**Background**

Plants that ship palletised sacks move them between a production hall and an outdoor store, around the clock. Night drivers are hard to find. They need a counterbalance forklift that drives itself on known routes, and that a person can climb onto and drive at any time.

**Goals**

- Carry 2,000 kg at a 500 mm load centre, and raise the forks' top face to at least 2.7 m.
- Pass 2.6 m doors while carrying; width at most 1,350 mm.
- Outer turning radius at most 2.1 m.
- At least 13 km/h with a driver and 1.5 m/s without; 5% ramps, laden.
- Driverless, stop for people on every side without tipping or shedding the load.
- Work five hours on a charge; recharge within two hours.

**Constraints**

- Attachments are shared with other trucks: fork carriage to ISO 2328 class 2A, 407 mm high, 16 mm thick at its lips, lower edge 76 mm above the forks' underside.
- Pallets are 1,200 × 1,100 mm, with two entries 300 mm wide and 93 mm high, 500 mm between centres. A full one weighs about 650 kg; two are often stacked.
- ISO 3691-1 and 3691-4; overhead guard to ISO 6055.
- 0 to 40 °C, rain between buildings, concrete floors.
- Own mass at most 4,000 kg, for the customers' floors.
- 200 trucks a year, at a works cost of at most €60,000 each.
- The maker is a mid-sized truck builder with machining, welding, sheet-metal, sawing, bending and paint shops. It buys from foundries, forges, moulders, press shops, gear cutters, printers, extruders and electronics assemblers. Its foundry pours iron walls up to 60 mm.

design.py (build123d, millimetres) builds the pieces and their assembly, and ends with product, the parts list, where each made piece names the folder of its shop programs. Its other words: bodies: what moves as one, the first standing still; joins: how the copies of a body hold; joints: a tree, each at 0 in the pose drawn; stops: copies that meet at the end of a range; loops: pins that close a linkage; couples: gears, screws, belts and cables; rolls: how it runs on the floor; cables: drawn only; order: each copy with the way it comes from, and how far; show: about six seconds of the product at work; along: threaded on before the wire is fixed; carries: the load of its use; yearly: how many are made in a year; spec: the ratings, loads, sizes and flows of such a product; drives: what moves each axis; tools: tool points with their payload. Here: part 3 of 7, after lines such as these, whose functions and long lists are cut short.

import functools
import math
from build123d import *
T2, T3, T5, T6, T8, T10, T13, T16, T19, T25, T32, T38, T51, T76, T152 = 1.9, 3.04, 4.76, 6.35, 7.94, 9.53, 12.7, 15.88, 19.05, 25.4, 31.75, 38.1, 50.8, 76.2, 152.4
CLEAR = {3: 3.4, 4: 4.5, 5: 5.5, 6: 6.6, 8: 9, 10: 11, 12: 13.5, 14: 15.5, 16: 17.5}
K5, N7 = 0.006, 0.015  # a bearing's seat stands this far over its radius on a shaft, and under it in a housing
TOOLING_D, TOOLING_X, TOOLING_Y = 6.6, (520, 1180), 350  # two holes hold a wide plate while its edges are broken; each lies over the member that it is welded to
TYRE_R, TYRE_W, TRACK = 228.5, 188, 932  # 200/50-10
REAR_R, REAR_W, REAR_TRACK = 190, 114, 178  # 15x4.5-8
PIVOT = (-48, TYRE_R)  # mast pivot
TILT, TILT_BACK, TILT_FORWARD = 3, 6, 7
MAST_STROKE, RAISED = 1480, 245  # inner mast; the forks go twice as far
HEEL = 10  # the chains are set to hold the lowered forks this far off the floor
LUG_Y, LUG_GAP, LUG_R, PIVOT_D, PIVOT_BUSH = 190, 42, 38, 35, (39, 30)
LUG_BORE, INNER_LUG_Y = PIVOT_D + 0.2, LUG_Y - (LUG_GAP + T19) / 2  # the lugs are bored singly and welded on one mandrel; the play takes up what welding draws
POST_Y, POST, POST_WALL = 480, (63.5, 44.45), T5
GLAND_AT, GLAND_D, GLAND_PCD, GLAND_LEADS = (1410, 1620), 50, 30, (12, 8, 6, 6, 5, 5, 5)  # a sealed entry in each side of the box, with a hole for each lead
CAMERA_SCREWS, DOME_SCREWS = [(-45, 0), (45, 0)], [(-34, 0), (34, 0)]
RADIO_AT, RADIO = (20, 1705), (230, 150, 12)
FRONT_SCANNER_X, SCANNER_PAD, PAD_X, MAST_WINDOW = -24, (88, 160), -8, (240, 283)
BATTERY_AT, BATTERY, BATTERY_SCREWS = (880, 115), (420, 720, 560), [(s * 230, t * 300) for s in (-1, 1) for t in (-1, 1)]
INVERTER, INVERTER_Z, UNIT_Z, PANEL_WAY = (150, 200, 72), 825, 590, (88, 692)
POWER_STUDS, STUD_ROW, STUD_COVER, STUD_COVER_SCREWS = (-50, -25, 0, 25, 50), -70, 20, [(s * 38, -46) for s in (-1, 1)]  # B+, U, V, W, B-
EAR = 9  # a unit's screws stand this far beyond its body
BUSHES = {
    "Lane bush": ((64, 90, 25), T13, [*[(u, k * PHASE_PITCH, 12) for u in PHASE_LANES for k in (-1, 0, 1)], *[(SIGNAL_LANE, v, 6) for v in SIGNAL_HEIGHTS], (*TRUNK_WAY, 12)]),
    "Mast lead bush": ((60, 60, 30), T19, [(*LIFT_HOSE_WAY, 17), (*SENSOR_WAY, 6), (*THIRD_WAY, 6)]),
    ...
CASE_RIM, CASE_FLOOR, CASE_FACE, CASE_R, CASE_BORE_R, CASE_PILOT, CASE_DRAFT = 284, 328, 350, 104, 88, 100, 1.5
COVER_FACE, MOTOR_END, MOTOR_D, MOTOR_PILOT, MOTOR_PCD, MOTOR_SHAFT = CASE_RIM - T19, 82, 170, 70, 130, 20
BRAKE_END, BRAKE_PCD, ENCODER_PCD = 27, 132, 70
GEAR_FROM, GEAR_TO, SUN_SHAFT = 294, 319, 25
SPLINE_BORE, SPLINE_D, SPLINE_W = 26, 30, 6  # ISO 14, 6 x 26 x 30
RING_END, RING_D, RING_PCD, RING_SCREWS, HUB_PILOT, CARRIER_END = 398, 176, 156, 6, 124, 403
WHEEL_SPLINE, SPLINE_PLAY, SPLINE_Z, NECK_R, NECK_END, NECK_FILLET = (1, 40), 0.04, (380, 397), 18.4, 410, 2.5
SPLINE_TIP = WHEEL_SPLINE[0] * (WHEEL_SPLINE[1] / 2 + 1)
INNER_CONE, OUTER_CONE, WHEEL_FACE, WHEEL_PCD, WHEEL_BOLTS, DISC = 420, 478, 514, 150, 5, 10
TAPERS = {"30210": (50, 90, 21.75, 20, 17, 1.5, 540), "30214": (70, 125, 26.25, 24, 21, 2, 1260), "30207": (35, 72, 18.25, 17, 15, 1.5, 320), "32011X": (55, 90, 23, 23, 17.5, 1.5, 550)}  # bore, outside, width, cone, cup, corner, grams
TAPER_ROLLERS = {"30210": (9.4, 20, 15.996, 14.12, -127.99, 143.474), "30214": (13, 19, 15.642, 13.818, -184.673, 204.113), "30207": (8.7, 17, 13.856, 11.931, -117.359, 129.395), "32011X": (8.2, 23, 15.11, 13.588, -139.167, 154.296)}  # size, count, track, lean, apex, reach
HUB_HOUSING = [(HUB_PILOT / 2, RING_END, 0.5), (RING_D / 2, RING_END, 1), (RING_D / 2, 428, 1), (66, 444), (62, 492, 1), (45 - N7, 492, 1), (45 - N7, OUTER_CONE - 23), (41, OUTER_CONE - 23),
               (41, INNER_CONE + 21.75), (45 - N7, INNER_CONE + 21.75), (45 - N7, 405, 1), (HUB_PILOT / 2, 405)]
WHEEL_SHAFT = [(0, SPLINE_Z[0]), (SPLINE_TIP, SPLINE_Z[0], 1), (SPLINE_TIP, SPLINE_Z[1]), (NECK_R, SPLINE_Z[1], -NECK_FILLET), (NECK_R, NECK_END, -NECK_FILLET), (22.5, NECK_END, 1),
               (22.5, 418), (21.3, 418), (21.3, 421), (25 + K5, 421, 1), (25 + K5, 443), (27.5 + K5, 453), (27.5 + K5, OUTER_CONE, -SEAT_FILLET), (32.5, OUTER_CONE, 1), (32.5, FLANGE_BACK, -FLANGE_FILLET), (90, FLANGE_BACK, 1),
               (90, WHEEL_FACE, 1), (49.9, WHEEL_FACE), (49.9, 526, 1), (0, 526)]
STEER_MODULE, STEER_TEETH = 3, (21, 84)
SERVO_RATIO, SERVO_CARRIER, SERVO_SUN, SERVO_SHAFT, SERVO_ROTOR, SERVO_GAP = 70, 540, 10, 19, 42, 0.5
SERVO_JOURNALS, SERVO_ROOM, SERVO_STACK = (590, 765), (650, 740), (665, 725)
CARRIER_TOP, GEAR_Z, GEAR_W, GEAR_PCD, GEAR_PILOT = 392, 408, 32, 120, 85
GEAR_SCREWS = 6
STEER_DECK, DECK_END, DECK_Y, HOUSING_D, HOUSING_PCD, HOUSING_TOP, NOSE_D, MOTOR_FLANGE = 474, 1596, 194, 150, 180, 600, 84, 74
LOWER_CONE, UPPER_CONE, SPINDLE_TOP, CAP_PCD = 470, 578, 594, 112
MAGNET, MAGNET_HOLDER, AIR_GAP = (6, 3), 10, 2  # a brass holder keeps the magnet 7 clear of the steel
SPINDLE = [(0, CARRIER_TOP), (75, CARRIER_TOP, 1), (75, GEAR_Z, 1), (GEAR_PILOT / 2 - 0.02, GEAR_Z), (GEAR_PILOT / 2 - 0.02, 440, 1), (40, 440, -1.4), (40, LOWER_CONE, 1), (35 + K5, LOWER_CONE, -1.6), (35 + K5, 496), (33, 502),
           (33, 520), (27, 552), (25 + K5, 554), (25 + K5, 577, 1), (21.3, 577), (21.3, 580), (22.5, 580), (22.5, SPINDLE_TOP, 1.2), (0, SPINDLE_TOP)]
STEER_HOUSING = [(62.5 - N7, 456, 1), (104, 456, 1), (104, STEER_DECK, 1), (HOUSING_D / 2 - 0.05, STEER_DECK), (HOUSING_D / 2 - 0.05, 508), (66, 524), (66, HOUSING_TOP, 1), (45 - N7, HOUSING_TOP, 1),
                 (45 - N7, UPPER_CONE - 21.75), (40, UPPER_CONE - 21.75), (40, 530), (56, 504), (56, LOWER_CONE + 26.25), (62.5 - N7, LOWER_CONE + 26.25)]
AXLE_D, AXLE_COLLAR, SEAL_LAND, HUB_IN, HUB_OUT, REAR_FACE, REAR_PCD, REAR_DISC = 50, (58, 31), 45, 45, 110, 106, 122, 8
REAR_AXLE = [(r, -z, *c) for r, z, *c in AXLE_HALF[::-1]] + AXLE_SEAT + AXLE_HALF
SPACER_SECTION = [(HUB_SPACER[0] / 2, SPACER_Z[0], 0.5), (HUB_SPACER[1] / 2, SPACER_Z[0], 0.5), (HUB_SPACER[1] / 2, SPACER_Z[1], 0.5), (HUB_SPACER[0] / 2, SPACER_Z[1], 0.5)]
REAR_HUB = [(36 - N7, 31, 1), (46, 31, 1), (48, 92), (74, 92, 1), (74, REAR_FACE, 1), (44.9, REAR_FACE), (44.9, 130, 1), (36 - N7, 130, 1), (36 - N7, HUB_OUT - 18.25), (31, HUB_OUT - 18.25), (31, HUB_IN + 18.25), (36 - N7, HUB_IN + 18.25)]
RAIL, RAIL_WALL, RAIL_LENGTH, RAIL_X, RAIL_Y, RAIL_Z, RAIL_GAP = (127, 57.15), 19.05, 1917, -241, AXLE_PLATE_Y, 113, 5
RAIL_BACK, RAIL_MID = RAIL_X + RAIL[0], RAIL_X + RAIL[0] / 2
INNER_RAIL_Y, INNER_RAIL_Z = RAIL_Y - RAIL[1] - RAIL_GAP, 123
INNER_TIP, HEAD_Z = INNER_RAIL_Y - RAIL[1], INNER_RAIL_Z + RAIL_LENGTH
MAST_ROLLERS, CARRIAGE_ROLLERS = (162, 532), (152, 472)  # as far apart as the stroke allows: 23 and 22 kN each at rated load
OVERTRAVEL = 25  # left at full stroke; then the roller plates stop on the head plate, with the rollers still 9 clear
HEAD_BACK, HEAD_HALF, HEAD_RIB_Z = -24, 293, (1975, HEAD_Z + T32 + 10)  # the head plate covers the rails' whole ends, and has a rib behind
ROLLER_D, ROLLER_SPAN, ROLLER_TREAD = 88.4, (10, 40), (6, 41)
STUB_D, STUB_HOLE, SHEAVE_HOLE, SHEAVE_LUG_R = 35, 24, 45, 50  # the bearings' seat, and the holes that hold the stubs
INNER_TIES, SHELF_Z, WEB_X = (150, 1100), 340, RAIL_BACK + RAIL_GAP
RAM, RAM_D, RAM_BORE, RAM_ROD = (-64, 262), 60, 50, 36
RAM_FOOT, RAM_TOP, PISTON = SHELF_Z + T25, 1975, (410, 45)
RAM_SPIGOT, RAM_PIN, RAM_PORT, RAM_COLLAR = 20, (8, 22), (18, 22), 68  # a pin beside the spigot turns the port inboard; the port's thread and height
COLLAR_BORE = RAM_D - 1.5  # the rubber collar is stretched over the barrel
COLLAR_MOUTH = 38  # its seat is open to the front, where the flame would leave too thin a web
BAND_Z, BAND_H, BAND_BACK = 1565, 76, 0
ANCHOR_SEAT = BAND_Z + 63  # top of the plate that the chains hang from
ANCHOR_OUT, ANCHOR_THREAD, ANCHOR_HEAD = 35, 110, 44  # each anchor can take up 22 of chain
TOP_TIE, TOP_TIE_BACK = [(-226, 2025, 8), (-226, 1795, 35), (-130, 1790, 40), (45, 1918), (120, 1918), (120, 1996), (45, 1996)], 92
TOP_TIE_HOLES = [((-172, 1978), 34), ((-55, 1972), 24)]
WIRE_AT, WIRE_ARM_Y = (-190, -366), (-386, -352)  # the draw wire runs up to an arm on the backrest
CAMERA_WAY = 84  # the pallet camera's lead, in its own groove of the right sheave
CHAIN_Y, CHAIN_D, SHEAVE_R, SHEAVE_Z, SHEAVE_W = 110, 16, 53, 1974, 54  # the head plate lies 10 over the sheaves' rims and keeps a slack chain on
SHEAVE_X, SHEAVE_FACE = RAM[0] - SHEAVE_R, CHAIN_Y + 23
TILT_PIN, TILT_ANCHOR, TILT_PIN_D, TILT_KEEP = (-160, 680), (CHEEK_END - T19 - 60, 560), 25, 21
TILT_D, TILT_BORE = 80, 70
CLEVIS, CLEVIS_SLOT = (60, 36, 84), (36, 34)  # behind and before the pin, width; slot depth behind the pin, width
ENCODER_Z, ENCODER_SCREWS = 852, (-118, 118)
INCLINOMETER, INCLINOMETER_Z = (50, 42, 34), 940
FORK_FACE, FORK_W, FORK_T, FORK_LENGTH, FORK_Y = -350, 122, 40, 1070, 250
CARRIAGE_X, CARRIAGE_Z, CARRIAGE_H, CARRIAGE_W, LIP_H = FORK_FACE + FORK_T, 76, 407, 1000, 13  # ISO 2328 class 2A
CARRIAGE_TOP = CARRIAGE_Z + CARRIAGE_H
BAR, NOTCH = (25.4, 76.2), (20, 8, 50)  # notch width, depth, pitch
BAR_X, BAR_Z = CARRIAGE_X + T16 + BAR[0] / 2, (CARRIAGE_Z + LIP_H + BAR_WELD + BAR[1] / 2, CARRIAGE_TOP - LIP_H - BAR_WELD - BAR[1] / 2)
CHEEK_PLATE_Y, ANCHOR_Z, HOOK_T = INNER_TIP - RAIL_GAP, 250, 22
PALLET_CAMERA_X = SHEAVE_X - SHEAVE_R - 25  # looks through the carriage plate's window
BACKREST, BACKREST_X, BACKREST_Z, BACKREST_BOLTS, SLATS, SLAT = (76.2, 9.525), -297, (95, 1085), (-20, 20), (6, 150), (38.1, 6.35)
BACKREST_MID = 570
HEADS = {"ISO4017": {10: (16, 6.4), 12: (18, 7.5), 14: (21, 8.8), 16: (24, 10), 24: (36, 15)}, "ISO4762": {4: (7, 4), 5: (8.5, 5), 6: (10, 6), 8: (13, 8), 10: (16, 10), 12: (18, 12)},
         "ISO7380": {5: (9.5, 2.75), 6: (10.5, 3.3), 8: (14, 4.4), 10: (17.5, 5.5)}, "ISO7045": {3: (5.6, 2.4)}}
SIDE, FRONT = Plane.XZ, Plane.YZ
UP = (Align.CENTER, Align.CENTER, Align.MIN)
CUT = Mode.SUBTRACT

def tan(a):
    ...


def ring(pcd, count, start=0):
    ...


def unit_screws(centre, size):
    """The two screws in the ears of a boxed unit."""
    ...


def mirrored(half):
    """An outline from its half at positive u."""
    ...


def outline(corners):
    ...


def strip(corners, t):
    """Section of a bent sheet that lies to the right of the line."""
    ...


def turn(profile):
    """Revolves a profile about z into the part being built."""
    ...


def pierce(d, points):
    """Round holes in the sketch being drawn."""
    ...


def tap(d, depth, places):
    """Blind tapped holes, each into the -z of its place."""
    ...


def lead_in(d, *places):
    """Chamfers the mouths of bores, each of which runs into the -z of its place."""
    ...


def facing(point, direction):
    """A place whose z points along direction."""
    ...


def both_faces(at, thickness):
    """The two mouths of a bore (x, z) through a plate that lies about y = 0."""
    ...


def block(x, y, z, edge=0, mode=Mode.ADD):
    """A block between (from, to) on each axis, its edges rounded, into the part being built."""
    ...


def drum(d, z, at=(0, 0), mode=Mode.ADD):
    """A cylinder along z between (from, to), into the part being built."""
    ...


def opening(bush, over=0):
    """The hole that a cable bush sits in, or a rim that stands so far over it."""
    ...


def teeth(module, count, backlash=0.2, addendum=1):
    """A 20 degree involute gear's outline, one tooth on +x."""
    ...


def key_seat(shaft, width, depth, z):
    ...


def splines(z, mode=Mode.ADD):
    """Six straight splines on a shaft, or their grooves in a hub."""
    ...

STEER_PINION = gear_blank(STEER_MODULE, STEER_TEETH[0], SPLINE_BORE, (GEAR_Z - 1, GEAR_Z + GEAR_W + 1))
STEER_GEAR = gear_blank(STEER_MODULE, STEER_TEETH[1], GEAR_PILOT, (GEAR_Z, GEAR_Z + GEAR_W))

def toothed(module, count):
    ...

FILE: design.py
def make_hub_housing():
    with BuildPart() as housing:
        turn(HUB_HOUSING)
        tap(10, 20, [facing((x, y, RING_END), (0, 0, -1)) for x, y in ring(RING_PCD, RING_SCREWS)])
    return housing.part


def make_wheel_shaft():
    with BuildPart() as shaft:
        turn(WHEEL_SHAFT)
        with BuildSketch(Plane.XY.offset(SPLINE_Z[1] + NECK_FILLET)):
            Circle(SPLINE_TIP + 1)
            add(teeth(*WHEEL_SPLINE, SPLINE_PLAY, 1.1), mode=CUT)
        extrude(amount=-30, mode=CUT)
        with Locations(*[(x, y, WHEEL_FACE) for x, y in ring(WHEEL_PCD, WHEEL_BOLTS, 180)]):
            Hole(7, 30)
    return shaft.part


def make_reducer_ring():
    """Planetary reducer 8:1, its ring gear and case."""
    with BuildPart() as case:
        turn([(15.5, 338), (CASE_PILOT / 2 - 0.02, 338, 1), (CASE_PILOT / 2 - 0.02, CASE_FACE), (RING_D / 2, CASE_FACE), (RING_D / 2, RING_END), (HUB_PILOT / 2 - 0.02, RING_END), (HUB_PILOT / 2 - 0.02, 404, 1),
              (57, 404), (57, 381), (66.5, 381), (66.5, 351), (15.5, 351)])
        for at in ring(RING_PCD, RING_SCREWS):
            drum(CLEAR[10], (CASE_FACE, RING_END), at, CUT)
    return case.part


def make_reducer_carrier():
    with BuildPart() as carrier:
        drum(112, (379, CARRIER_END))
        for at in ring(76, 3):
            drum(56.4, (352, 378), at)
            drum(20, (378, 379), at)
        with BuildSketch(Plane.XY.offset(CARRIER_END)):
            add(teeth(*WHEEL_SPLINE, 0, 1.25))
            Circle(SPLINE_TIP - 1.8 * WHEEL_SPLINE[0])
        extrude(amount=SPLINE_Z[0] - CARRIER_END, mode=CUT)
        drum(2 * SPLINE_TIP + 2, (SPLINE_Z[1], CARRIER_END), mode=CUT)
    return carrier.part


def make_reducer_sun():
    with BuildPart() as sun:
        turn([(0, CASE_RIM - 14.5), (SUN_SHAFT / 2 + K5, CASE_RIM - 14.5, 1), (SUN_SHAFT / 2 + K5, CASE_RIM), (SPLINE_BORE / 2, CASE_RIM + 1), (SPLINE_BORE / 2, GEAR_TO),
              (17, GEAR_TO), (17, GEAR_TO + 5), (15.4, GEAR_TO + 5), (15.4, 351.5), (9.5, 351.5), (9.5, 378), (0, 378)])
        splines((CASE_RIM + 2, GEAR_TO))
    return sun.part


def make_drive_stator():
    with BuildPart() as stator:
        r = MOTOR_D / 2
        turn([(12.6, MOTOR_END), (r, MOTOR_END, 2), (r, MOTOR_END + 25), (r - 3, MOTOR_END + 25), (r - 3, COVER_FACE - 28), (r, COVER_FACE - 28), (r, COVER_FACE, 1), (MOTOR_PILOT / 2 - 0.02, COVER_FACE),
              (MOTOR_PILOT / 2 - 0.02, COVER_FACE + 5, 1), (12.6, COVER_FACE + 5), (12.6, COVER_FACE - 22), (50.5, COVER_FACE - 22), (50.5, MOTOR_END + 18), (12.6, MOTOR_END + 18)])
        block((r - 8, r + 15), (-26, 26), (MOTOR_END + 30, MOTOR_END + 110), 4)  # terminal box
        for at in ring(MOTOR_PCD, 4, 45):
            drum(8, (COVER_FACE - 20, COVER_FACE), at, CUT)
        for at in ring(BRAKE_PCD, 3):
            drum(6, (MOTOR_END, MOTOR_END + 16), at, CUT)
    return stator.part


def make_drive_rotor():
    with BuildPart() as rotor:
        turn([(0, 10), (6, 10, 0.5), (6, 50), (9, 50), (9, MOTOR_END - 1), (12.5, MOTOR_END - 1), (12.5, MOTOR_END + 26), (50, MOTOR_END + 26, 3), (50, COVER_FACE - 30, 3), (12.5, COVER_FACE - 30),
              (12.5, GEAR_FROM - 1), (MOTOR_SHAFT / 2, GEAR_FROM - 1), (MOTOR_SHAFT / 2, GEAR_TO - 2, 1), (0, GEAR_TO - 2)])
        with BuildSketch(Plane.XY.offset(58)):
            RegularPolygon(10, 6, major_radius=False)
        extrude(amount=MOTOR_END - 59)
        key_seat(MOTOR_SHAFT, 6, 3.5, (GEAR_FROM + 1, GEAR_FROM + 21))
        drum(8, (GEAR_TO - 20, GEAR_TO), mode=CUT)
    return rotor.part


def make_brake_body():
    with BuildPart() as brake:
        turn([(13, BRAKE_END), (74, BRAKE_END, 2), (74, MOTOR_END), (58, MOTOR_END), (58, 68.8), (20, 68.8), (20, 56), (13, 56)])
        for at in ring(BRAKE_PCD, 3):
            drum(CLEAR[6], (BRAKE_END, MOTOR_END), at, CUT)
        for at in ring(ENCODER_PCD, 2, 90):
            drum(4, (BRAKE_END, BRAKE_END + 12), at, CUT)
    return brake.part


def make_brake_disc():
    with BuildPart() as disc:
        turn([(0, 60), (18, 60), (18, 69), (57, 69), (57, MOTOR_END - 0.2), (19, MOTOR_END - 0.2), (19, MOTOR_END - 2), (0, MOTOR_END - 2)])
        with BuildSketch(Plane.XY.offset(58)):
            RegularPolygon(10.02, 6, major_radius=False)
        extrude(amount=30, mode=CUT)
    return disc.part


def make_encoder_case():
    with BuildPart() as case:
        turn([(0, 6), (28, 6, 1), (28, BRAKE_END - 3), (41, BRAKE_END - 3), (41, BRAKE_END), (6.5, BRAKE_END), (6.5, 21), (23, 21), (23, 9), (0, 9)])
        for at in ring(ENCODER_PCD, 2, 90):
            drum(CLEAR[4], (BRAKE_END - 3, BRAKE_END), at, CUT)
    return case.part


def make_encoder_wheel():
    with BuildPart() as wheel:
        turn([(6, 11), (22, 11), (22, 14), (10, 14), (10, 20.5), (6, 20.5)])
    return wheel.part


def make_front_tyre():
    inner, outer = TRACK / 2 - TYRE_W / 2, TRACK / 2 + TYRE_W / 2
    with BuildPart() as tyre:
        revolve(SIDE * outline([(127, inner + 13), (157, inner + 13), (158, inner + 2), (185, inner, 60), (TYRE_R, inner + 10, 16), (TYRE_R, outer - 10, 16), (185, outer, 60), (158, outer - 2), (157, outer - 13), (127, outer - 13)]), Axis.Z)
        for k, z in enumerate((inner - 5, outer - 82)):
            with BuildSketch(Plane.XY.offset(z)), PolarLocations(TYRE_R, 22, k * 180 / 22):
                Trapezoid(20, 36, 80, rotation=90)
            extrude(amount=87, mode=CUT)
    return tyre.part


def make_front_rim():
    inner, outer = TRACK / 2 - TYRE_W / 2, TRACK / 2 + TYRE_W / 2
    with BuildPart() as rim:
        turn([(50, WHEEL_FACE), (120, WHEEL_FACE), (120, inner + 5), (156, inner + 5, 2), (156, inner + 13), (127, inner + 13), (127, outer - 13), (156, outer - 13), (156, outer - 4, 3), (130, outer - 4, 2),
              (118, WHEEL_FACE + DISC), (50, WHEEL_FACE + DISC)])
        for at in ring(WHEEL_PCD, WHEEL_BOLTS, 180):
            drum(CLEAR[14], (WHEEL_FACE, WHEEL_FACE + DISC), at, CUT)
    return rim.part


# ---- steering

def make_spindle():
    with BuildPart() as spindle:
        turn(SPINDLE)
        with Locations(*[(x, y, GEAR_Z) for x, y in ring(GEAR_PCD, GEAR_SCREWS)]):
            Hole(5, 17)
        tap(8, 12, [(0, 0, SPINDLE_TOP)])  # magnet holder
    return spindle.part


def make_wheel_carrier():
    """Welded all round under the spindle's flange: a fillet of 16 along each flank, and of 6 across each end."""
    with BuildPart() as carrier:
        with BuildSketch(SIDE):
            add(outline(mirrored([(46, REAR_R - 46, 44), (46, CARRIER_TOP)])))
            pierce(AXLE_D, [(0, REAR_R)])
        extrude(amount=T51 / 2, both=True)
        lead_in(AXLE_D, both_faces((0, REAR_R), T51)[1])
    return carrier.part


def make_steering_gear():
    with BuildPart() as gear:
        turn(STEER_GEAR)
        toothed(STEER_MODULE, STEER_TEETH[1])
        with Locations(*[(x, y, GEAR_Z) for x, y in ring(GEAR_PCD, GEAR_SCREWS)]):
            Hole(CLEAR[10] / 2)
    return gear.part


def make_steering_pinion():
    with BuildPart() as pinion:
        turn(STEER_PINION)
        toothed(STEER_MODULE, STEER_TEETH[0])
        splines((CARRIER_TOP, STEER_DECK), CUT)
    return pinion.part


def make_steering_housing():
    with BuildPart() as housing:
        turn(STEER_HOUSING)
        with Locations(*[(x, y, STEER_DECK) for x, y in ring(HOUSING_PCD, 6, 30)]):
            Hole(6, 19)
        tap(5, 14, [(x, y, HOUSING_TOP) for x, y in ring(CAP_PCD, 3)])
    return housing.part


def make_steering_motor():
    """Case of the gear motor: the planet stages below, the stator above them."""
    deck = STEER_DECK + T32
    with BuildPart() as motor:
        turn([(15.1, 447), (NOSE_D / 2 - 0.05, 447, 2), (NOSE_D / 2 - 0.05, deck), (44, deck), (44, 610), (40, 610), (40, 622), (0, 622), (0, SERVO_JOURNALS[0]), (30, SERVO_JOURNALS[0]), (30, 500), (15.1, 500)])
        block((-46, 46), (-46, 46), (deck, deck + 10))
        drum(60, (deck, deck + 10), mode=CUT)
        block((-40, 40), (-40, 40), (620, 770), 7)
        drum(70, (SERVO_JOURNALS[1], 815))  # brake and encoder
        drum(SERVO_SHAFT + 0.1, (SERVO_JOURNALS[0], SERVO_JOURNALS[1] + SERVO_GAP), mode=CUT)
        drum(SERVO_ROTOR + 2 * SERVO_GAP, SERVO_ROOM, mode=CUT)
        for at in ring(MOTOR_FLANGE * math.sqrt(2), 4, 45):
            drum(CLEAR[8], (deck, deck + 10), at, CUT)
            drum(17, (deck + 10, 800), at, CUT)
    return motor.part


def make_steering_rotor():
    """The servo's magnet rotor, with the first sun wheel on its shaft."""
    with BuildPart() as rotor:
        drum(SERVO_SHAFT, SERVO_JOURNALS)
        drum(SERVO_ROTOR, SERVO_STACK)
        drum(SERVO_SUN, (SERVO_CARRIER + SERVO_GAP, SERVO_JOURNALS[0]))
    return rotor.part


def make_steering_output():
    with BuildPart() as shaft:
        top = GEAR_Z + GEAR_W + 1
        turn([(0, GEAR_Z), (SPLINE_BORE / 2, GEAR_Z, 1), (SPLINE_BORE / 2, top), (18, top), (18, 446.5), (15, 446.5), (15, 500.5), (29.5, 500.5), (29.5, SERVO_CARRIER), (0, SERVO_CARRIER)])
        splines((GEAR_Z + 1.5, top))
        drum(8, (GEAR_Z, GEAR_Z + 18), mode=CUT)
    return shaft.part


def make_steering_encoder():
    face = SPINDLE_TOP + MAGNET_HOLDER + AIR_GAP
    with BuildPart() as cap:
        turn([(0, face), (14, face), (14, HOUSING_TOP), (63, HOUSING_TOP), (63, HOUSING_TOP + 5, 1), (30, HOUSING_TOP + 5), (30, HOUSING_TOP + 30, 3), (0, HOUSING_TOP + 30)])
        for at in ring(CAP_PCD, 3):
            drum(CLEAR[5], (HOUSING_TOP, HOUSING_TOP + 5), at, CUT)
    return cap.part


def make_rear_axle():
    with BuildPart() as axle:
        turn(REAR_AXLE)
    return axle.part


def make_rear_hub():
    with BuildPart() as hub:
        turn(REAR_HUB)
        with Locations(*[(x, y, REAR_FACE) for x, y in ring(REAR_PCD, WHEEL_BOLTS)]):
            Hole(6, 15)
    return hub.part


def make_hub_spacer():
    with BuildPart() as spacer:
        turn(SPACER_SECTION)
    return spacer.part


def make_hub_cap():
    with BuildPart() as cap:
        turn([(34.5, 121), (35.9, 121), (36.09, 123), (36.09, 130), (39, 130), (39, 132), (34, 132), (32, 140, 2), (0, 140), (0, 138.5), (30, 138.5), (32.5, 130), (34.5, 130)])
    return cap.part


def make_rear_tyre():
    inner, outer = REAR_TRACK / 2 - REAR_W / 2, REAR_TRACK / 2 + REAR_W / 2
    with BuildPart() as tyre:
        revolve(SIDE * outline([(101.6, inner + 9), (121, inner + 9), (122, inner), (160, inner, 60), (REAR_R, inner + 6, 14), (REAR_R, outer - 6, 14), (160, outer, 60), (122, outer), (121, outer - 9), (101.6, outer - 9)]), Axis.Z)
    return tyre.part


def make_rear_rim():
    inner, outer = REAR_TRACK / 2 - REAR_W / 2, REAR_TRACK / 2 + REAR_W / 2
    with BuildPart() as rim:
        turn([(45, REAR_FACE), (96, REAR_FACE), (96, inner + 3), (120, inner + 3, 2), (120, inner + 9), (101.6, inner + 9), (101.6, outer - 9), (120, outer - 9), (120, outer - 3, 2), (100, outer - 3, 2),
              (93, REAR_FACE + REAR_DISC), (45, REAR_FACE + REAR_DISC)])
        for at in ring(REAR_PCD, WHEEL_BOLTS):
            drum(CLEAR[12], (REAR_FACE, REAR_FACE + REAR_DISC), at, CUT)
    return rim.part


# ---- mast

def rail(holes):
    """Channel standing on z = 0, its back on y = 0, open toward +y."""
    w, h = RAIL[0] / 2, RAIL[1]
    with BuildPart() as channel:
        with BuildSketch():
            add(outline(mirrored([(w, 0), (w, h), (w - RAIL_WALL, h), (w - RAIL_WALL, RAIL_WALL)])))
        extrude(amount=RAIL_LENGTH)
        for d, x, z in holes:
            with Locations(facing((x, 0, z), (0, -1, 0))):
                Hole(d / 2, RAIL_WALL + 1)
    return channel.part

def make_outer_rail():
    """Tapped for the height encoder on the left and the inclinometer on the right; they share the top hole."""
    heights = {ENCODER_Z + z for z in ENCODER_SCREWS} | {z for _, z in unit_screws((0, INCLINOMETER_Z), INCLINOMETER)}
    return rail([(6, 0, z - RAIL_Z) for z in sorted(heights)])


def make_inner_rail():
    return rail([(STUB_HOLE, 0, z - INNER_RAIL_Z) for z in MAST_ROLLERS])


def make_mast_foot():
    with BuildPart() as foot:
        with BuildSketch(Plane.XY.offset(RAIL_Z)):
            half = [(RAIL_X - 8, RAIL_Y), (RAIL_BACK, RAIL_Y), (RAIL_BACK, 245, 6), (WEB_X + T19, 245)]
            add(outline([*half, *[(x, -y, *r) for x, y, *r in half[::-1]]]))
        extrude(amount=-T13)
    return foot.part


def make_mast_web():
    with BuildPart() as web:
        with BuildSketch(FRONT.offset(WEB_X)):
            add(outline(mirrored([(240, RAIL_Z), (240, SHELF_Z)])))
            with Locations((0, RAIL_Z)):
                RectangleRounded(MAST_WINDOW[0], 2 * (MAST_WINDOW[1] - RAIL_Z), 25, mode=CUT)  # the front scanner's view, and the way in for the pivot pins
            pierce(CLEAR[16], [(s * INNER_LUG_Y, PIVOT[1]) for s in (-1, 1)])  # and for their set screws
        extrude(amount=T19)
    return web.part


def make_cylinder_shelf():
    with BuildPart() as shelf:
        with BuildSketch(Plane.XY.offset(SHELF_Z)):
            half = [(WEB_X, INNER_RAIL_Y + 1), (RAIL_BACK, INNER_RAIL_Y + 6), (RAIL_BACK, RAIL_Y - 2), (RAIL_BACK + 12, RAIL_Y - 2), (RAIL_BACK + 20, 299, 5), (RAM[0] + 34, 299, 10)]
            add(outline([*half, *[(x, -y, *r) for x, y, *r in half[::-1]]]))
            pierce(RAM_SPIGOT + 1, [(RAM[0], s * RAM[1]) for s in (-1, 1)])
            pierce(RAM_PIN[0] + 2, [(RAM[0], s * (RAM[1] - RAM_PIN[1])) for s in (-1, 1)])
        extrude(amount=T25)
    return shelf.part


def make_mast_lug():
    x, z = PIVOT
    with BuildPart() as lug:
        with BuildSketch(SIDE):
            add(outline([(WEB_X + T19, z - 75), (x + 42, z - 32, 40), (x + 42, z + 32, 40), (x, SHELF_Z), (WEB_X + T19, SHELF_Z)]))
            pierce(PIVOT_D + 1, [PIVOT])
        extrude(amount=T38 / 2, both=True)
        mouth = both_faces(PIVOT, T38)[0]
        with Locations(mouth):
            Hole(PIVOT_BUSH[0] / 2, (T38 + PIVOT_BUSH[1]) / 2)  # the bush is pressed in up to a shoulder
        lead_in(PIVOT_BUSH[0], mouth)
    return lug.part


def hoop(front, back):
    """Plan of a tie that is bent round the back of the outer rails."""
    y = RAIL_Y + T13
    return strip([(front, y), (back, y, 3 * T13 + 2), (back, -y, 3 * T13 + 2), (front, -y)], T13)


def make_middle_band():
    with BuildPart() as band:
        extrude(Pos(0, 0, BAND_Z) * hoop(RAIL_X + 3, BAND_BACK), BAND_H)
    return band.part


def make_anchor_plate():
    """Welded to the band and to the back of each outer rail; at rated load the welds bear 45 MPa."""
    back = BAND_BACK - T13
    with BuildPart() as plate:
        with BuildSketch(Plane.XY.offset(ANCHOR_SEAT)):
            half = [(WEB_X, INNER_RAIL_Y + 1), (RAIL_BACK, INNER_RAIL_Y + 6), (RAIL_BACK, RAIL_Y), (back - 30, RAIL_Y), (back, RAIL_Y - 30)]
            add(outline([*half, *[(x, -y) for x, y in half[::-1]]]))
            pierce(RAM_COLLAR, [(RAM[0], s * RAM[1]) for s in (-1, 1)])
            with Locations(*[(RAM[0] - RAM_COLLAR / 2, s * RAM[1]) for s in (-1, 1)]):
                Rectangle(RAM_COLLAR, COLLAR_MOUTH, mode=CUT)
            pierce(CLEAR[16], [(RAM[0], s * CHAIN_Y) for s in (-1, 1)] + [(RAM[0], CAMERA_WAY)])
        extrude(amount=-T51)
    return plate.part


def make_top_tie():
    with BuildPart() as tie:
        extrude(Pos(0, 0, 1700) * hoop(RAIL_X, TOP_TIE_BACK), 400)
        with BuildSketch(SIDE):
            add(outline(TOP_TIE))
            for at, d in TOP_TIE_HOLES:
                pierce(d, [at])
        extrude(amount=RAIL_Y + 20, both=True, mode=Mode.INTERSECT)
    return tie.part


def make_inner_tie():
    with BuildPart() as tie:
        with BuildSketch(FRONT.offset(RAIL_BACK)):
            add(outline(mirrored([(INNER_TIP, 0), (INNER_TIP, 120), (INNER_TIP - 70, 90, 30)])))
        extrude(amount=-T16)
    return tie.part


def make_head_plate():
    with BuildPart() as head:
        with BuildSketch(Plane.XY.offset(HEAD_Z)):
            half = [(RAIL_MID - 8, 110, 30), (RAIL_X - 8, CHEEK_PLATE_Y - T25 - 6, 20), (RAIL_X - 8, HEAD_HALF, 10), (HEAD_BACK, HEAD_HALF)]
            add(outline([*half, *[(x, -y, *r) for x, y, *r in half[::-1]]]))
            pierce(CLEAR[16], [(RAM[0], s * RAM[1]) for s in (-1, 1)])
        extrude(amount=T32)
    return head.part


def make_head_rib():
    """Stiffens the head plate between the rams; at rated load the rails' welds bear 70 MPa."""
    low, high = HEAD_RIB_Z
    with BuildPart() as rib:
        with BuildSketch(FRONT.offset(HEAD_BACK)):
            add(outline(mirrored([(HEAD_HALF, low, 20), (HEAD_HALF, high, 5)])))
        extrude(amount=T19)
    return rib.part


def make_sheave_lug():
    r = SHEAVE_LUG_R
    with BuildPart() as lug:
        with BuildSketch(SIDE):
            add(outline(mirrored([(r, -r, r - 2), (r, HEAD_Z - SHEAVE_Z)])))
            pierce(SHEAVE_HOLE, [(0, 0)])
        extrude(amount=T32 / 2, both=True)
        lead_in(SHEAVE_HOLE, both_faces((0, 0), T32)[1])
    return lug.part


# Stubs for bearings of 35 bore; z = 0 is the face that they stand out from. A roller's is welded round its collar; a sheave's goes right through its lug and is welded behind.
STUB_SEAT = STUB_D / 2 + K5
ROLLER_STUB = [(0, -15), (STUB_HOLE / 2 - 0.05, -15, 1), (STUB_HOLE / 2 - 0.05, 0), (28, 0), (28, ROLLER_SPAN[0] - 0.5, 0.5), (STUB_SEAT, ROLLER_SPAN[0] - 0.5), (STUB_SEAT, ROLLER_SPAN[1] - 4, 1), (0, ROLLER_SPAN[1] - 4)]
SHEAVE_STUB = [(0, -T32 - 8), (28, -T32 - 8, 0.5), (28, -T32), (SHEAVE_HOLE / 2 - 0.02, -T32), (SHEAVE_HOLE / 2 - 0.02, 2.5, 0.5), (STUB_SEAT, 2.5), (STUB_SEAT, SHEAVE_W - 1, 1), (0, SHEAVE_W - 1)]


def make_roller_stub():
    with BuildPart() as pin:
        turn(ROLLER_STUB)
    return pin.part


def make_roller_race():
    """Combined mast roller: the inner race with its side-thrust pad, which the rail's web keeps on the stub."""
    near, far = ROLLER_SPAN
    pad = RAIL[1] + RAIL_GAP - RAIL_WALL - 0.2
    with BuildPart() as race:
        turn([(STUB_D / 2, near - 0.5), (23, near - 0.5), (23, far - 3.5), (27, far - 3.5), (27, far + 1), (18, far + 1), (16, pad), (0, pad), (0, far - 3.5), (STUB_D / 2, far - 3.5)])
    return race.part


def make_roller_ring():
    """Its tread overhangs the stub's collar and weld."""
    (near, far), (inner, outer) = ROLLER_SPAN, ROLLER_TREAD
    with BuildPart() as roller:
        turn([(23.03, near), (32, near), (34, inner), (ROLLER_D / 2, inner, 1), (ROLLER_D / 2, outer, 1), (27.5, outer), (27.5, far - 4), (23.03, far - 4)])
    return roller.part


def make_sheave_stub():
    with BuildPart() as pin:
        turn(SHEAVE_STUB)
        tap(8, 14, [(0, 0, SHEAVE_W - 1)])
    return pin.part


def make_sheave_race():
    with BuildPart() as race:
        turn([(STUB_D / 2, 2.5), (23, 2.5), (23, SHEAVE_W - 0.5), (27, SHEAVE_W - 0.5), (27, SHEAVE_W + 4, 1), (CLEAR[8] / 2, SHEAVE_W + 4), (CLEAR[8] / 2, SHEAVE_W - 0.5), (STUB_D / 2, SHEAVE_W - 0.5)])
    return race.part


def make_sheave_ring():
    tread, rim = SHEAVE_R - CHAIN_D / 2 - 0.5, SHEAVE_R + 3
    chain, lead = SHEAVE_FACE - CHAIN_Y, SHEAVE_FACE - CAMERA_WAY  # middles of the two grooves
    with BuildPart() as sheave:
        turn([(23.03, 3), (rim, 3, 1), (rim, chain - 16), (tread, chain - 14), (tread, chain + 14), (rim, chain + 16), (rim, lead - 5), (SHEAVE_R - 3.5, lead - 3.5), (SHEAVE_R - 3.5, lead + 3.5), (rim, lead + 5),
              (rim, SHEAVE_W + 3, 1), (27.5, SHEAVE_W + 3), (27.5, SHEAVE_W - 1), (23.03, SHEAVE_W - 1)])
    return sheave.part


def make_chain_anchor():
    """Its thread runs down from z = 0."""
    with BuildPart() as anchor:
        drum(16, (-ANCHOR_THREAD, 2))
        block((-11, 11), (-14, 14), (2, ANCHOR_HEAD), 3)
    return anchor.part


def make_lift_cylinder():
    """Stands on z = 0, on a crowned foot that lets it line up, with a spigot for a circlip. Its port looks toward -y."""
    top, floor_z, r = RAM_TOP - RAM_FOOT, PISTON[0] - RAM_FOOT, RAM_SPIGOT / 2
    groove = -T25 - 0.3
    with BuildPart() as barrel:
        turn([(0, groove - 4.5), (r, groove - 4.5, 1), (r, groove - 1.3), (r - 0.5, groove - 1.3), (r - 0.5, groove), (r, groove), (r, 0), (r + 7, 0), (RAM_D / 2, 1), (RAM_D / 2, top - 45), (34, top - 45, 1), (34, top, 2),
              (RAM_ROD / 2 + 0.05, top), (RAM_ROD / 2 + 0.05, floor_z + PISTON[1] + MAST_STROKE), (RAM_BORE / 2, floor_z + PISTON[1] + MAST_STROKE), (RAM_BORE / 2, floor_z), (0, floor_z)])
        drum(RAM_PIN[0], (-10, 2), (0, -RAM_PIN[1]))
        with Locations(facing((0, -RAM_D / 2, RAM_PORT[1]), (0, -1, 0))):
            CounterBoreHole(RAM_PORT[0] / 2, 15, 3, 17)
    return barrel.part


def make_rupture_valve():
    with BuildPart() as valve:
        with BuildSketch():
            RegularPolygon(12, 6, major_radius=False)
        extrude(amount=25)
        turn([(0, -12), (RAM_PORT[0] / 2, -12, 1), (RAM_PORT[0] / 2, 0), (0, 0)])
    return valve.part


def make_cylinder_collar():
    """Its flange lies on z = 0."""
    with BuildPart() as collar:
        turn([(COLLAR_BORE / 2, -T25), (RAM_COLLAR / 2, -T25, 2), (RAM_COLLAR / 2, 0), (RAM_COLLAR / 2 + 5, 0), (RAM_COLLAR / 2 + 5, 5, 1), (COLLAR_BORE / 2, 5, 1)])
    return collar.part


def make_lift_rod():
    with BuildPart() as rod:
        turn([(0, PISTON[0]), (RAM_BORE / 2 - 0.05, PISTON[0], 1), (RAM_BORE / 2 - 0.05, sum(PISTON)), (RAM_ROD / 2, sum(PISTON)), (RAM_ROD / 2, HEAD_Z, 1), (8, HEAD_Z), (8, HEAD_Z - 32), (0, HEAD_Z - 32)])
    return rod.part


def mast_at(angle):
    return Pos(PIVOT[0], 0, PIVOT[1]) * Rot(0, angle, 0) * Pos(-PIVOT[0], 0, -PIVOT[1])


def tilt_reach(angle):
    """From a tilt cylinder's anchor to its pin on the mast."""
    return (mast_at(angle) * Pos(TILT_PIN[0], 0, TILT_PIN[1])).position - Vector(TILT_ANCHOR[0], 0, TILT_ANCHOR[1])


TILT_SHUT, TILT_OPEN, TILT_LENGTH = (tilt_reach(a).length for a in (TILT_BACK, -TILT_FORWARD, TILT))
TILT_BARREL, TILT_PISTON = (62, 290), (110, 45)  # from the anchor; where the piston starts, and its length
TILT_PORTS, TILT_FITTING = (98, 268), (22, 20)  # one port behind the piston's travel and one beyond it; their banjo fittings


def eye(length):
    """A cylinder's eye on the y axis, its neck along +z."""
    extrude(SIDE * outline(mirrored([(27, -27, 26), (27, 12), (19, length)])), 15, both=True)
    add(Solid.make_cylinder(TILT_PIN_D / 2, 40, SIDE.offset(-20)), mode=CUT)


def make_tilt_cylinder():
    (low, high), (start, length) = TILT_BARREL, TILT_PISTON
    end = start + length + TILT_OPEN - TILT_SHUT
    with BuildPart() as barrel:
        eye(low)
        turn([(0, low), (TILT_D / 2, low, 6), (TILT_D / 2, high, 3), (RAM_ROD / 2 + 0.05, high), (RAM_ROD / 2 + 0.05, end), (TILT_BORE / 2, end), (TILT_BORE / 2, start), (0, start)])
        for z in TILT_PORTS:
            add(Solid.make_cylinder(TILT_FITTING[0] / 2, TILT_FITTING[1] + 3, Plane((0, TILT_D / 2 - 3, z), z_dir=(0, 1, 0))))
    return barrel.part


def make_tilt_rod():
    """From the eye at the origin, along +z into the barrel."""
    far = TILT_SHUT - TILT_PISTON[0]
    with BuildPart() as rod:
        eye(56)
        turn([(0, 54), (24, 54, 2), (24, 80, 2), (RAM_ROD / 2, 80), (RAM_ROD / 2, far - TILT_PISTON[1]), (TILT_BORE / 2 - 0.05, far - TILT_PISTON[1]), (TILT_BORE / 2 - 0.05, far, 1), (0, far)])
    return rod.part


TILT_SHANK, PIVOT_SHANK = (TILT_PIN_D / 2 - 0.025, CLEVIS[2] - 2), (PIVOT_D / 2 - 0.025, LUG_GAP + 2 * T19 + 2)
PIVOT_GROOVE = (PIVOT_D / 2 - 2.5, -14, -5)  # for the set screw: radius, from, to
TILT_PIN_SHAPE = [(0, -TILT_SHANK[1]), (TILT_SHANK[0], -TILT_SHANK[1], 1.5), (TILT_SHANK[0], 0), (TILT_KEEP + 8.5, 0, 0.5), (TILT_KEEP + 8.5, 6, 1), (0, 6)]
PIVOT_PIN_SHAPE = [(0, -PIVOT_SHANK[1]), (PIVOT_SHANK[0], -PIVOT_SHANK[1], 2), (PIVOT_SHANK[0], PIVOT_GROOVE[1]), PIVOT_GROOVE[:2], PIVOT_GROOVE[::2], (PIVOT_SHANK[0], PIVOT_GROOVE[2]),
                   (PIVOT_SHANK[0], 0), (21, 0, 0.5), (21, 12, 1), (0, 12)]


def make_tilt_pin():
    with BuildPart() as pin:
        turn(TILT_PIN_SHAPE)
        drum(CLEAR[8], (0, 6), (TILT_KEEP, 0), CUT)
        tap(8, 12, [(0, 0, 6)])  # for a puller
    return pin.part


def make_pivot_pin():
    with BuildPart() as pin:
        turn(PIVOT_PIN_SHAPE)
        tap(8, 12, [(0, 0, 12)])  # for a puller
    return pin.part


# ---- carriage and forks

def make_carriage_plate():
    wide, deep, pitch = NOTCH
    with BuildPart() as plate:
        with BuildSketch(FRONT.offset(CARRIAGE_X)):
            add(outline(mirrored([(CARRIAGE_W / 2, CARRIAGE_Z), (CARRIAGE_W / 2, CARRIAGE_TOP)])))
            with Locations((0, CARRIAGE_TOP)), GridLocations(pitch, 0, 19, 1):
                RectangleRounded(wide, 2 * deep, 3, mode=CUT)
            with Locations((0, CARRIAGE_Z)):
                RectangleRounded(FORK_W + 12, 2 * LIP_H, 3, mode=CUT)  # a fork's lower hook swings out here
            with Locations((0, CARRIAGE_Z + CARRIAGE_H / 2)):
                RectangleRounded(300, 200, 25, mode=CUT)
                with GridLocations(680, 0, 2, 1):
                    RectangleRounded(200, 200, 25, mode=CUT)
            pierce(TOOLING_D, [(s * FORK_Y, BAR_Z[0]) for s in (-1, 1)])  # behind the forks
        extrude(amount=T16)
    return plate.part


def make_carriage_bar():
    with BuildPart() as bar:
        with BuildSketch(SIDE):
            Rectangle(*BAR)
        extrude(amount=CARRIAGE_W / 2, both=True)
        tap(12, 24, [facing((0, s * CARRIAGE_W / 2, z), (0, s, 0)) for s in (-1, 1) for z in BACKREST_BOLTS])
    return bar.part


def make_roller_plate():
    front, back, (low, high) = BAR_X + BAR[0] / 2, RAIL_BACK - T16 - 6, CARRIAGE_ROLLERS
    top = HEAD_Z - OVERTRAVEL - MAST_STROKE - HEEL
    with BuildPart() as plate:
        with BuildSketch(SIDE):
            add(outline([(front, CARRIAGE_Z + LIP_H + 8), (RAIL_X - 20, CARRIAGE_Z + LIP_H + 8), (RAIL_X - 12, low - 40, 10), (back, low - 40, 25), (back, top, 10), (RAIL_X + 15, top, 25), (front, CARRIAGE_TOP - LIP_H - 10)]))
            pierce(STUB_HOLE, [(RAIL_MID, z) for z in CARRIAGE_ROLLERS])
        extrude(amount=T25 / 2, both=True)
    return plate.part


def make_anchor_bar():
    with BuildPart() as bar:
        with BuildSketch(Plane.XY.offset(ANCHOR_Z)):
            with Locations((SHEAVE_X - SHEAVE_R - 8, 0)):
                Rectangle(80, 2 * (CHEEK_PLATE_Y - T25))
            pierce(CLEAR[16], [(SHEAVE_X - SHEAVE_R, s * CHAIN_Y) for s in (-1, 1)])
            pierce(6, [(PALLET_CAMERA_X, y) for y, _ in CAMERA_SCREWS])
        extrude(amount=T25)
    return bar.part


def make_fork():
    """Forged and tempered, with welded hooks to ISO 2328 class 2A."""
    lip, hook = CARRIAGE_X + T16 + 1.5, CARRIAGE_X + T16 + 1.5 + HOOK_T
    tip, top, low, reach = FORK_FACE - FORK_LENGTH, CARRIAGE_TOP, CARRIAGE_Z - 1.5, LIP_H - 2
    with BuildPart() as fork:
        with BuildSketch(SIDE):
            add(outline([(tip, FORK_T, 4), (FORK_FACE, FORK_T, 20), (FORK_FACE, top + 30, 12), (hook, top + 30, 8), (hook, top - reach), (lip, top - reach), (lip, top), (CARRIAGE_X, top),
                         (CARRIAGE_X, low), (lip, low), (lip, CARRIAGE_Z + reach), (hook, CARRIAGE_Z + reach), (hook, low - HOOK_T, 8), (CARRIAGE_X, low - HOOK_T - 8, 6),
                         (CARRIAGE_X, 0, 32), (tip + 620, 0, 2000), (tip, FORK_T - 10, 4)]))
        extrude(amount=FORK_W / 2, both=True)
        drum(12, (top, top + 30), (CARRIAGE_X + T16 / 2, 0), CUT)
    return fork.part


def make_fork_latch():
    with BuildPart() as latch:
        turn([(0, -36), (4, -36, 0.5), (4, -24), (6, -24), (6, 0), (9, 0), (9, 10), (4, 10), (4, 18), (12.5, 22), (12.5, 32, 3), (0, 32)])
    return latch.part


def make_backrest_post():
    with BuildPart() as post:
        with BuildSketch(SIDE):
            with Locations((BACKREST_X, sum(BACKREST_Z) / 2)):
                Rectangle(BACKREST[0], BACKREST_Z[1] - BACKREST_Z[0])
            pierce(CLEAR[12], [(BAR_X, z + dz) for z in BAR_Z for dz in BACKREST_BOLTS])
        extrude(amount=BACKREST[1] / 2, both=True)
    return post.part


def make_backrest_rail():
    with BuildPart() as bar:
        with BuildSketch(SIDE):
            Rectangle(*BACKREST)
        extrude(amount=CARRIAGE_W / 2, both=True)
    return bar.part


def make_wire_arm():
    """Lies on the backrest's top rail, and reaches back beside the mast to hold the draw wire."""
    with BuildPart() as arm:
        with BuildSketch(Plane.XY.offset(BACKREST_Z[1])):
            add(outline([(x, y, 6) for x, side in ((BACKREST_X - 25, WIRE_ARM_Y), (WIRE_AT[0] + 14, WIRE_ARM_Y[::-1])) for y in side]))
            pierce(CLEAR[3], [WIRE_AT])
        extrude(amount=T10)
    return arm.part


def make_backrest_slat():
    with BuildPart() as slat:
        with BuildSketch():
            Rectangle(*SLAT)
        extrude(amount=BACKREST_Z[1] - BACKREST_MID - 1.5 * BACKREST[1])
    return slat.part


# ---- standard parts

@functools.cache
def make_screw(standard, d, length):
    across, high = HEADS[standard][d]
    with BuildPart() as screw:
        turn([(0, -length), (d / 2, -length, 0.1 * d), (d / 2, 0), (0, 0)])
        if standard == "ISO4017":
            with BuildSketch():
                RegularPolygon(across / 2, 6, major_radius=False)
            extrude(amount=high)
        else:
            turn([(0, 0), (across / 2, 0), (across / 2, high, 0.1 * d), (0, high)] if standard == "ISO4762" else [(0, 0), (across / 2, 0), (across / 2, 0.2 * high), (0.4 * across, 0.7 * high), (0.22 * across, high), (0, high)])
            with BuildSketch(Plane.XY.offset(high)):
                RegularPolygon((0.4 if standard == "ISO4762" else 0.3) * d, 6, major_radius=False)
            extrude(amount=-0.55 * high, mode=CUT)
    return screw.part


def make_nut(d, across, high):
    with BuildPart() as nut:
        with BuildSketch():
            RegularPolygon(across / 2, 6, major_radius=False)
            Circle(d / 2, mode=CUT)
        extrude(amount=high)
    return nut.part


def make_lock_nut(d, across, thread, high):
    """ISO 7040."""
    with BuildPart() as nut:
        add(make_nut(d, across, thread))
        turn([(d / 2, thread), (0.47 * across, thread), (0.4 * across, high), (d / 2, high)])
    return nut.part


def make_oil_plug(d, collar, cap=0):
    """DIN 908 on its sealing ring; a breather has a cap in place of the socket."""
    with BuildPart() as plug:
        turn([(0, -10.5), (d / 2, -10.5, 1), (d / 2, 0), (collar / 2, 0), (collar / 2, 4.5, 0.5), (0, 4.5)])
        with BuildSketch(Plane.XY.offset(4.5)):
            RegularPolygon(7 if cap else d / 4, 6, major_radius=False)
        extrude(amount=cap or -7, mode=Mode.ADD if cap else CUT)
    return plug.part


def make_dowel(d, length):
    with BuildPart() as dowel:
        turn([(0, 0), (d / 2, 0, 0.1 * d), (d / 2, length, 0.1 * d), (0, length)])
    return dowel.part


def make_set_screw(d, length):
    """ISO 4026."""
    with BuildPart() as screw:
        turn([(0, -length), (d / 2, -length, 0.6), (d / 2, 0), (0, 0)])
        with BuildSketch():
            RegularPolygon(d / 4, 6, major_radius=False)
        extrude(amount=-0.75 * d, mode=CUT)
    return screw.part


def make_shoulder_screw(d, length, thread, reach, head, high):
    """Its shoulder seats on z = 0."""
    with BuildPart() as screw:
        turn([(0, -reach), (thread / 2, -reach, 0.6), (thread / 2, 0), (d / 2, 0, 0.3), (d / 2, length), (head / 2, length), (head / 2, length + high, 0.5), (0, length + high)])
        with BuildSketch(Plane.XY.offset(length + high)):
            RegularPolygon(d / 4, 6, major_radius=False)
        extrude(amount=-0.6 * high, mode=CUT)
    return screw.part


def make_circlip():
    """DIN 471 20 x 1.2, as it sits in its groove."""
    r = RAM_SPIGOT / 2 - 0.5
    with BuildPart() as clip:
        with BuildSketch():
            with Locations((0, 0.5)):
                Circle(r + 2.1)
            with Locations((0, -r)):
                RectangleRounded(11.6, 7, 2)
            Circle(r, mode=CUT)
            with Locations((0, -r)):
                Rectangle(3.6, 10, mode=CUT)
            pierce(2, [(s * 3.8, -r - 1.4) for s in (-1, 1)])
        extrude(amount=1.2)
    return clip.part


def make_slotted_nut(d, outside, high):
    with BuildPart() as nut:
        turn([(d / 2, 0), (outside / 2, 0, 3), (outside / 2, high, 0.5), (d / 2, high)])
        with PolarLocations(outside / 2, 4):
            Box(5, 6, 3 * high, mode=CUT)
    return nut.part


def make_sleeve(bore, outside, length):
    with BuildPart() as sleeve:
        turn([(bore / 2, 0), (outside / 2, 0), (outside / 2, length), (bore / 2, length)])
    return sleeve.part


def make_key(width, high, length):
    """DIN 6885 A, on the x = 0 plane along z."""
    with BuildPart() as key:
        with BuildSketch(FRONT), Locations((0, length / 2)):
            SlotOverall(length, width, rotation=90)
        extrude(amount=high)
    return key.part


def make_cup(size):
    """Outer ring of a taper roller bearing, its back on z = 0."""
    (_, outside, _, _, cup, _, _), (_, _, track, _, apex, _) = TAPERS[size], TAPER_ROLLERS[size]
    with BuildPart() as race:
        Cylinder(outside / 2, cup, align=UP)
        fillet(race.edges().filter_by(GeomType.CIRCLE).sort_by(Axis.Z)[0], 1.5)
        Cone(0.04 - apex * tan(track), 0.04 + (cup - apex) * tan(track), cup, align=UP, mode=CUT)
    return race.part


def make_cone(size):
    """Inner ring with rollers and cage, its back at z = the bearing's width."""
    (bore, outside, width, cone, _, corner, _), (roller, count, track, lean, apex, reach) = TAPERS[size], TAPER_ROLLERS[size]
    half, long = track - lean, 0.68 * cone
    low, high = width - 0.87 * cone, width - 0.19 * cone
    r_low, r_high = ((z - apex) * tan(lean - half) + 0.05 for z in (low, high))
    cage, flare = (bore + outside) / 4 + 0.2 * roller, 0.41 * cone * tan(lean)
    with BuildPart() as race:
        with Locations((0, 0, (low + high) / 2)):
            Cone(cage - flare, cage + flare, 0.82 * cone)
            Cone(cage - flare - 0.12 * roller, cage + flare - 0.12 * roller, 0.82 * cone, mode=CUT)
        with Locations(*[Rot(0, 0, 360 * k / count) * Pos(0, 0, apex) * Rot(0, lean, 0) * Pos(0, 0, reach) for k in range(count)]):
            Cone((reach - long / 2) * tan(half), (reach + long / 2) * tan(half), long)
        turn([(bore / 2, width - cone), (r_low + 0.12 * roller, width - cone), (r_low + 0.12 * roller, low), (r_low, low), (r_high, high), (r_high + 0.35 * roller, high), (r_high + 0.35 * roller, width), (bore / 2, width)])
        fillet(race.edges().filter_by(GeomType.CIRCLE).group_by(Axis.Z)[-1].sort_by(SortBy.RADIUS)[0], corner)
    return race.part


def make_grommet(size, sheet):
    """For a sheet that lies under z = 0."""
    hole, bore = (d / 2 for d in size)
    with BuildPart() as grommet:
        turn([(bore, -sheet - 2.5, 0.5), (hole + 1.5, -sheet - 2.5, 1.5), (hole + 1.5, -sheet), (hole, -sheet), (hole, 0), (hole + 4, 0), (hole + 4, 2.5, 1), (bore, 2.5, 0.5)])
    return grommet.part


def make_cable_bush(name):
    """For a plate that lies under z = 0. It is split, so that it closes round leads with their plugs on."""
    _, plate, ways = BUSHES[name]
    with BuildPart() as bush:
        for z, thick, over in ((0, 2.5, 4), (-plate, plate, 0), (-plate - 2.5, 2.5, 1.5)):
            with BuildSketch(Plane.XY.offset(z)):
                add(opening(name, over))
            extrude(amount=thick)
        for u, v, d in ways:
            drum(d, (-plate - 3, 3), (u, v), CUT)
    return bush.part


GLAND_WAYS = [(0, 0), *ring(GLAND_PCD, len(GLAND_LEADS) - 1)]


def make_cable_gland():
    """Seats on z = 0. It is split, so that leads go in with their plugs on."""
    with BuildPart() as gland:
        turn([(0, -14), (GLAND_D / 2, -14, 1), (GLAND_D / 2, 0), (30, 0), (30, 3), (0, 3)])
        with BuildSketch(Plane.XY.offset(3)):
            RegularPolygon(GLAND_D / 2, 6, major_radius=False)
        extrude(amount=18)
        for d, at in zip(GLAND_LEADS, GLAND_WAYS):
            drum(d, (-14, 21), at, CUT)
    return gland.part


def make_cable_tie():
    """Round a rear post and the cables on its inner (-y) face."""
    x, y = POST[0] / 2, POST[1] / 2
    loop = outline([(-x, y, 1.5 * POST_WALL), (x, y, 1.5 * POST_WALL), (x + 11, -y - 4, 6), (x + 9, -y - 15, 6), (-20, -y - 15, 6), (-x, -y, 6)])
    with BuildPart() as tie:
        with BuildSketch():
            add(loop)
            offset(amount=1.3)
            add(loop, mode=CUT)
        extrude(amount=2.4, both=True)
    return tie.part


def make_seal(shaft, outside, width):
    with BuildPart() as seal:
        turn([(shaft / 2 + 1, 0), (outside / 2, 0), (outside / 2, width), (outside / 2 - 2, width), (outside / 2 - 2, 2), (shaft / 2 + 3, 2), (shaft / 2 + 3, width - 1), (shaft / 2, width - 1.5), (shaft / 2, width - 3)])
    return seal.part


# ---- bought units

def make_boxed_unit(size, screw=6, ear=4):
    """An electric unit lying on z = 0, with an ear at each end."""
    w, h, deep = size
    with BuildPart() as unit:
        block((-w / 2, w / 2), (-h / 2 - 2 * EAR, h / 2 + 2 * EAR), (0, ear))
        block((-w / 2 + 1, w / 2 - 1), (-h / 2, h / 2), (1, deep), 3)
        for at in unit_screws((0, 0), size):
            drum(CLEAR[screw], (0, ear), at, CUT)
    return unit.part


def make_inverter():
    with BuildPart() as inverter:
        add(make_boxed_unit(INVERTER))
        for x in POWER_STUDS:
            drum(15, (INVERTER[2] - 1, INVERTER[2] + 10), (x, STUD_ROW))
        block((-30, 30), (55, 85), (INVERTER[2] - 4, INVERTER[2] + 12), 2)  # signal socket
        for at in STUD_COVER_SCREWS:
            drum(5, (INVERTER[2] - 12, INVERTER[2]), at, CUT)
    return inverter.part


def make_terminal_cover():
    """Lies on an inverter's face, z = 0, with a chamber of its own for each stud."""
    with BuildPart() as cover:
        block((-68, 68), (STUD_ROW - 18, STUD_ROW + 34), (0, STUD_COVER), 1.5)
        for x in POWER_STUDS:
            block((x - 11, x + 11), (STUD_ROW - 14, STUD_ROW + 14), (0, STUD_COVER - 3), mode=CUT)
            drum(15, (0, STUD_COVER), (x, STUD_ROW), CUT)
        block((POWER_STUDS[-1] - 4.5, POWER_STUDS[-1] + 4.5), (STUD_ROW - 18, STUD_ROW), (0, 9.5), mode=CUT)  # for a thin minus lead
        for at in STUD_COVER_SCREWS:
            drum(CLEAR[5], (0, STUD_COVER), at, CUT)
    return cover.part


def make_radio():
    with BuildPart() as radio:
        add(make_boxed_unit(RADIO, 5))
        block((-5, 100), (-72, 72), (8, 52), 4)
        block((-110, -25), (-72, 72), (8, 30), 4)
        for y in (-52, 0, 52):
            add(Solid.make_cylinder(11, 55, Plane((98, y, 32), z_dir=(1, 0, 0))))
    return radio.part


def make_battery():
    x, y, z = BATTERY
    with BuildPart() as battery:
        block((-x / 2, x / 2), (-y / 2, y / 2), (0, z - 20))
        block((-x / 2 - 4, x / 2 + 4), (-y / 2 - 4, y / 2 + 4), (z - 30, z), 4)  # lid
        block((-x / 2 - 32, x / 2 + 32), (-y / 2 + 30, y / 2 - 30), (0, 8))
        block((60, 160), (-300, -140), (z - 5, z + 45), 5)  # plug
        for at in BATTERY_SCREWS:
            drum(CLEAR[12], (0, 8), at, CUT)
    return battery.part
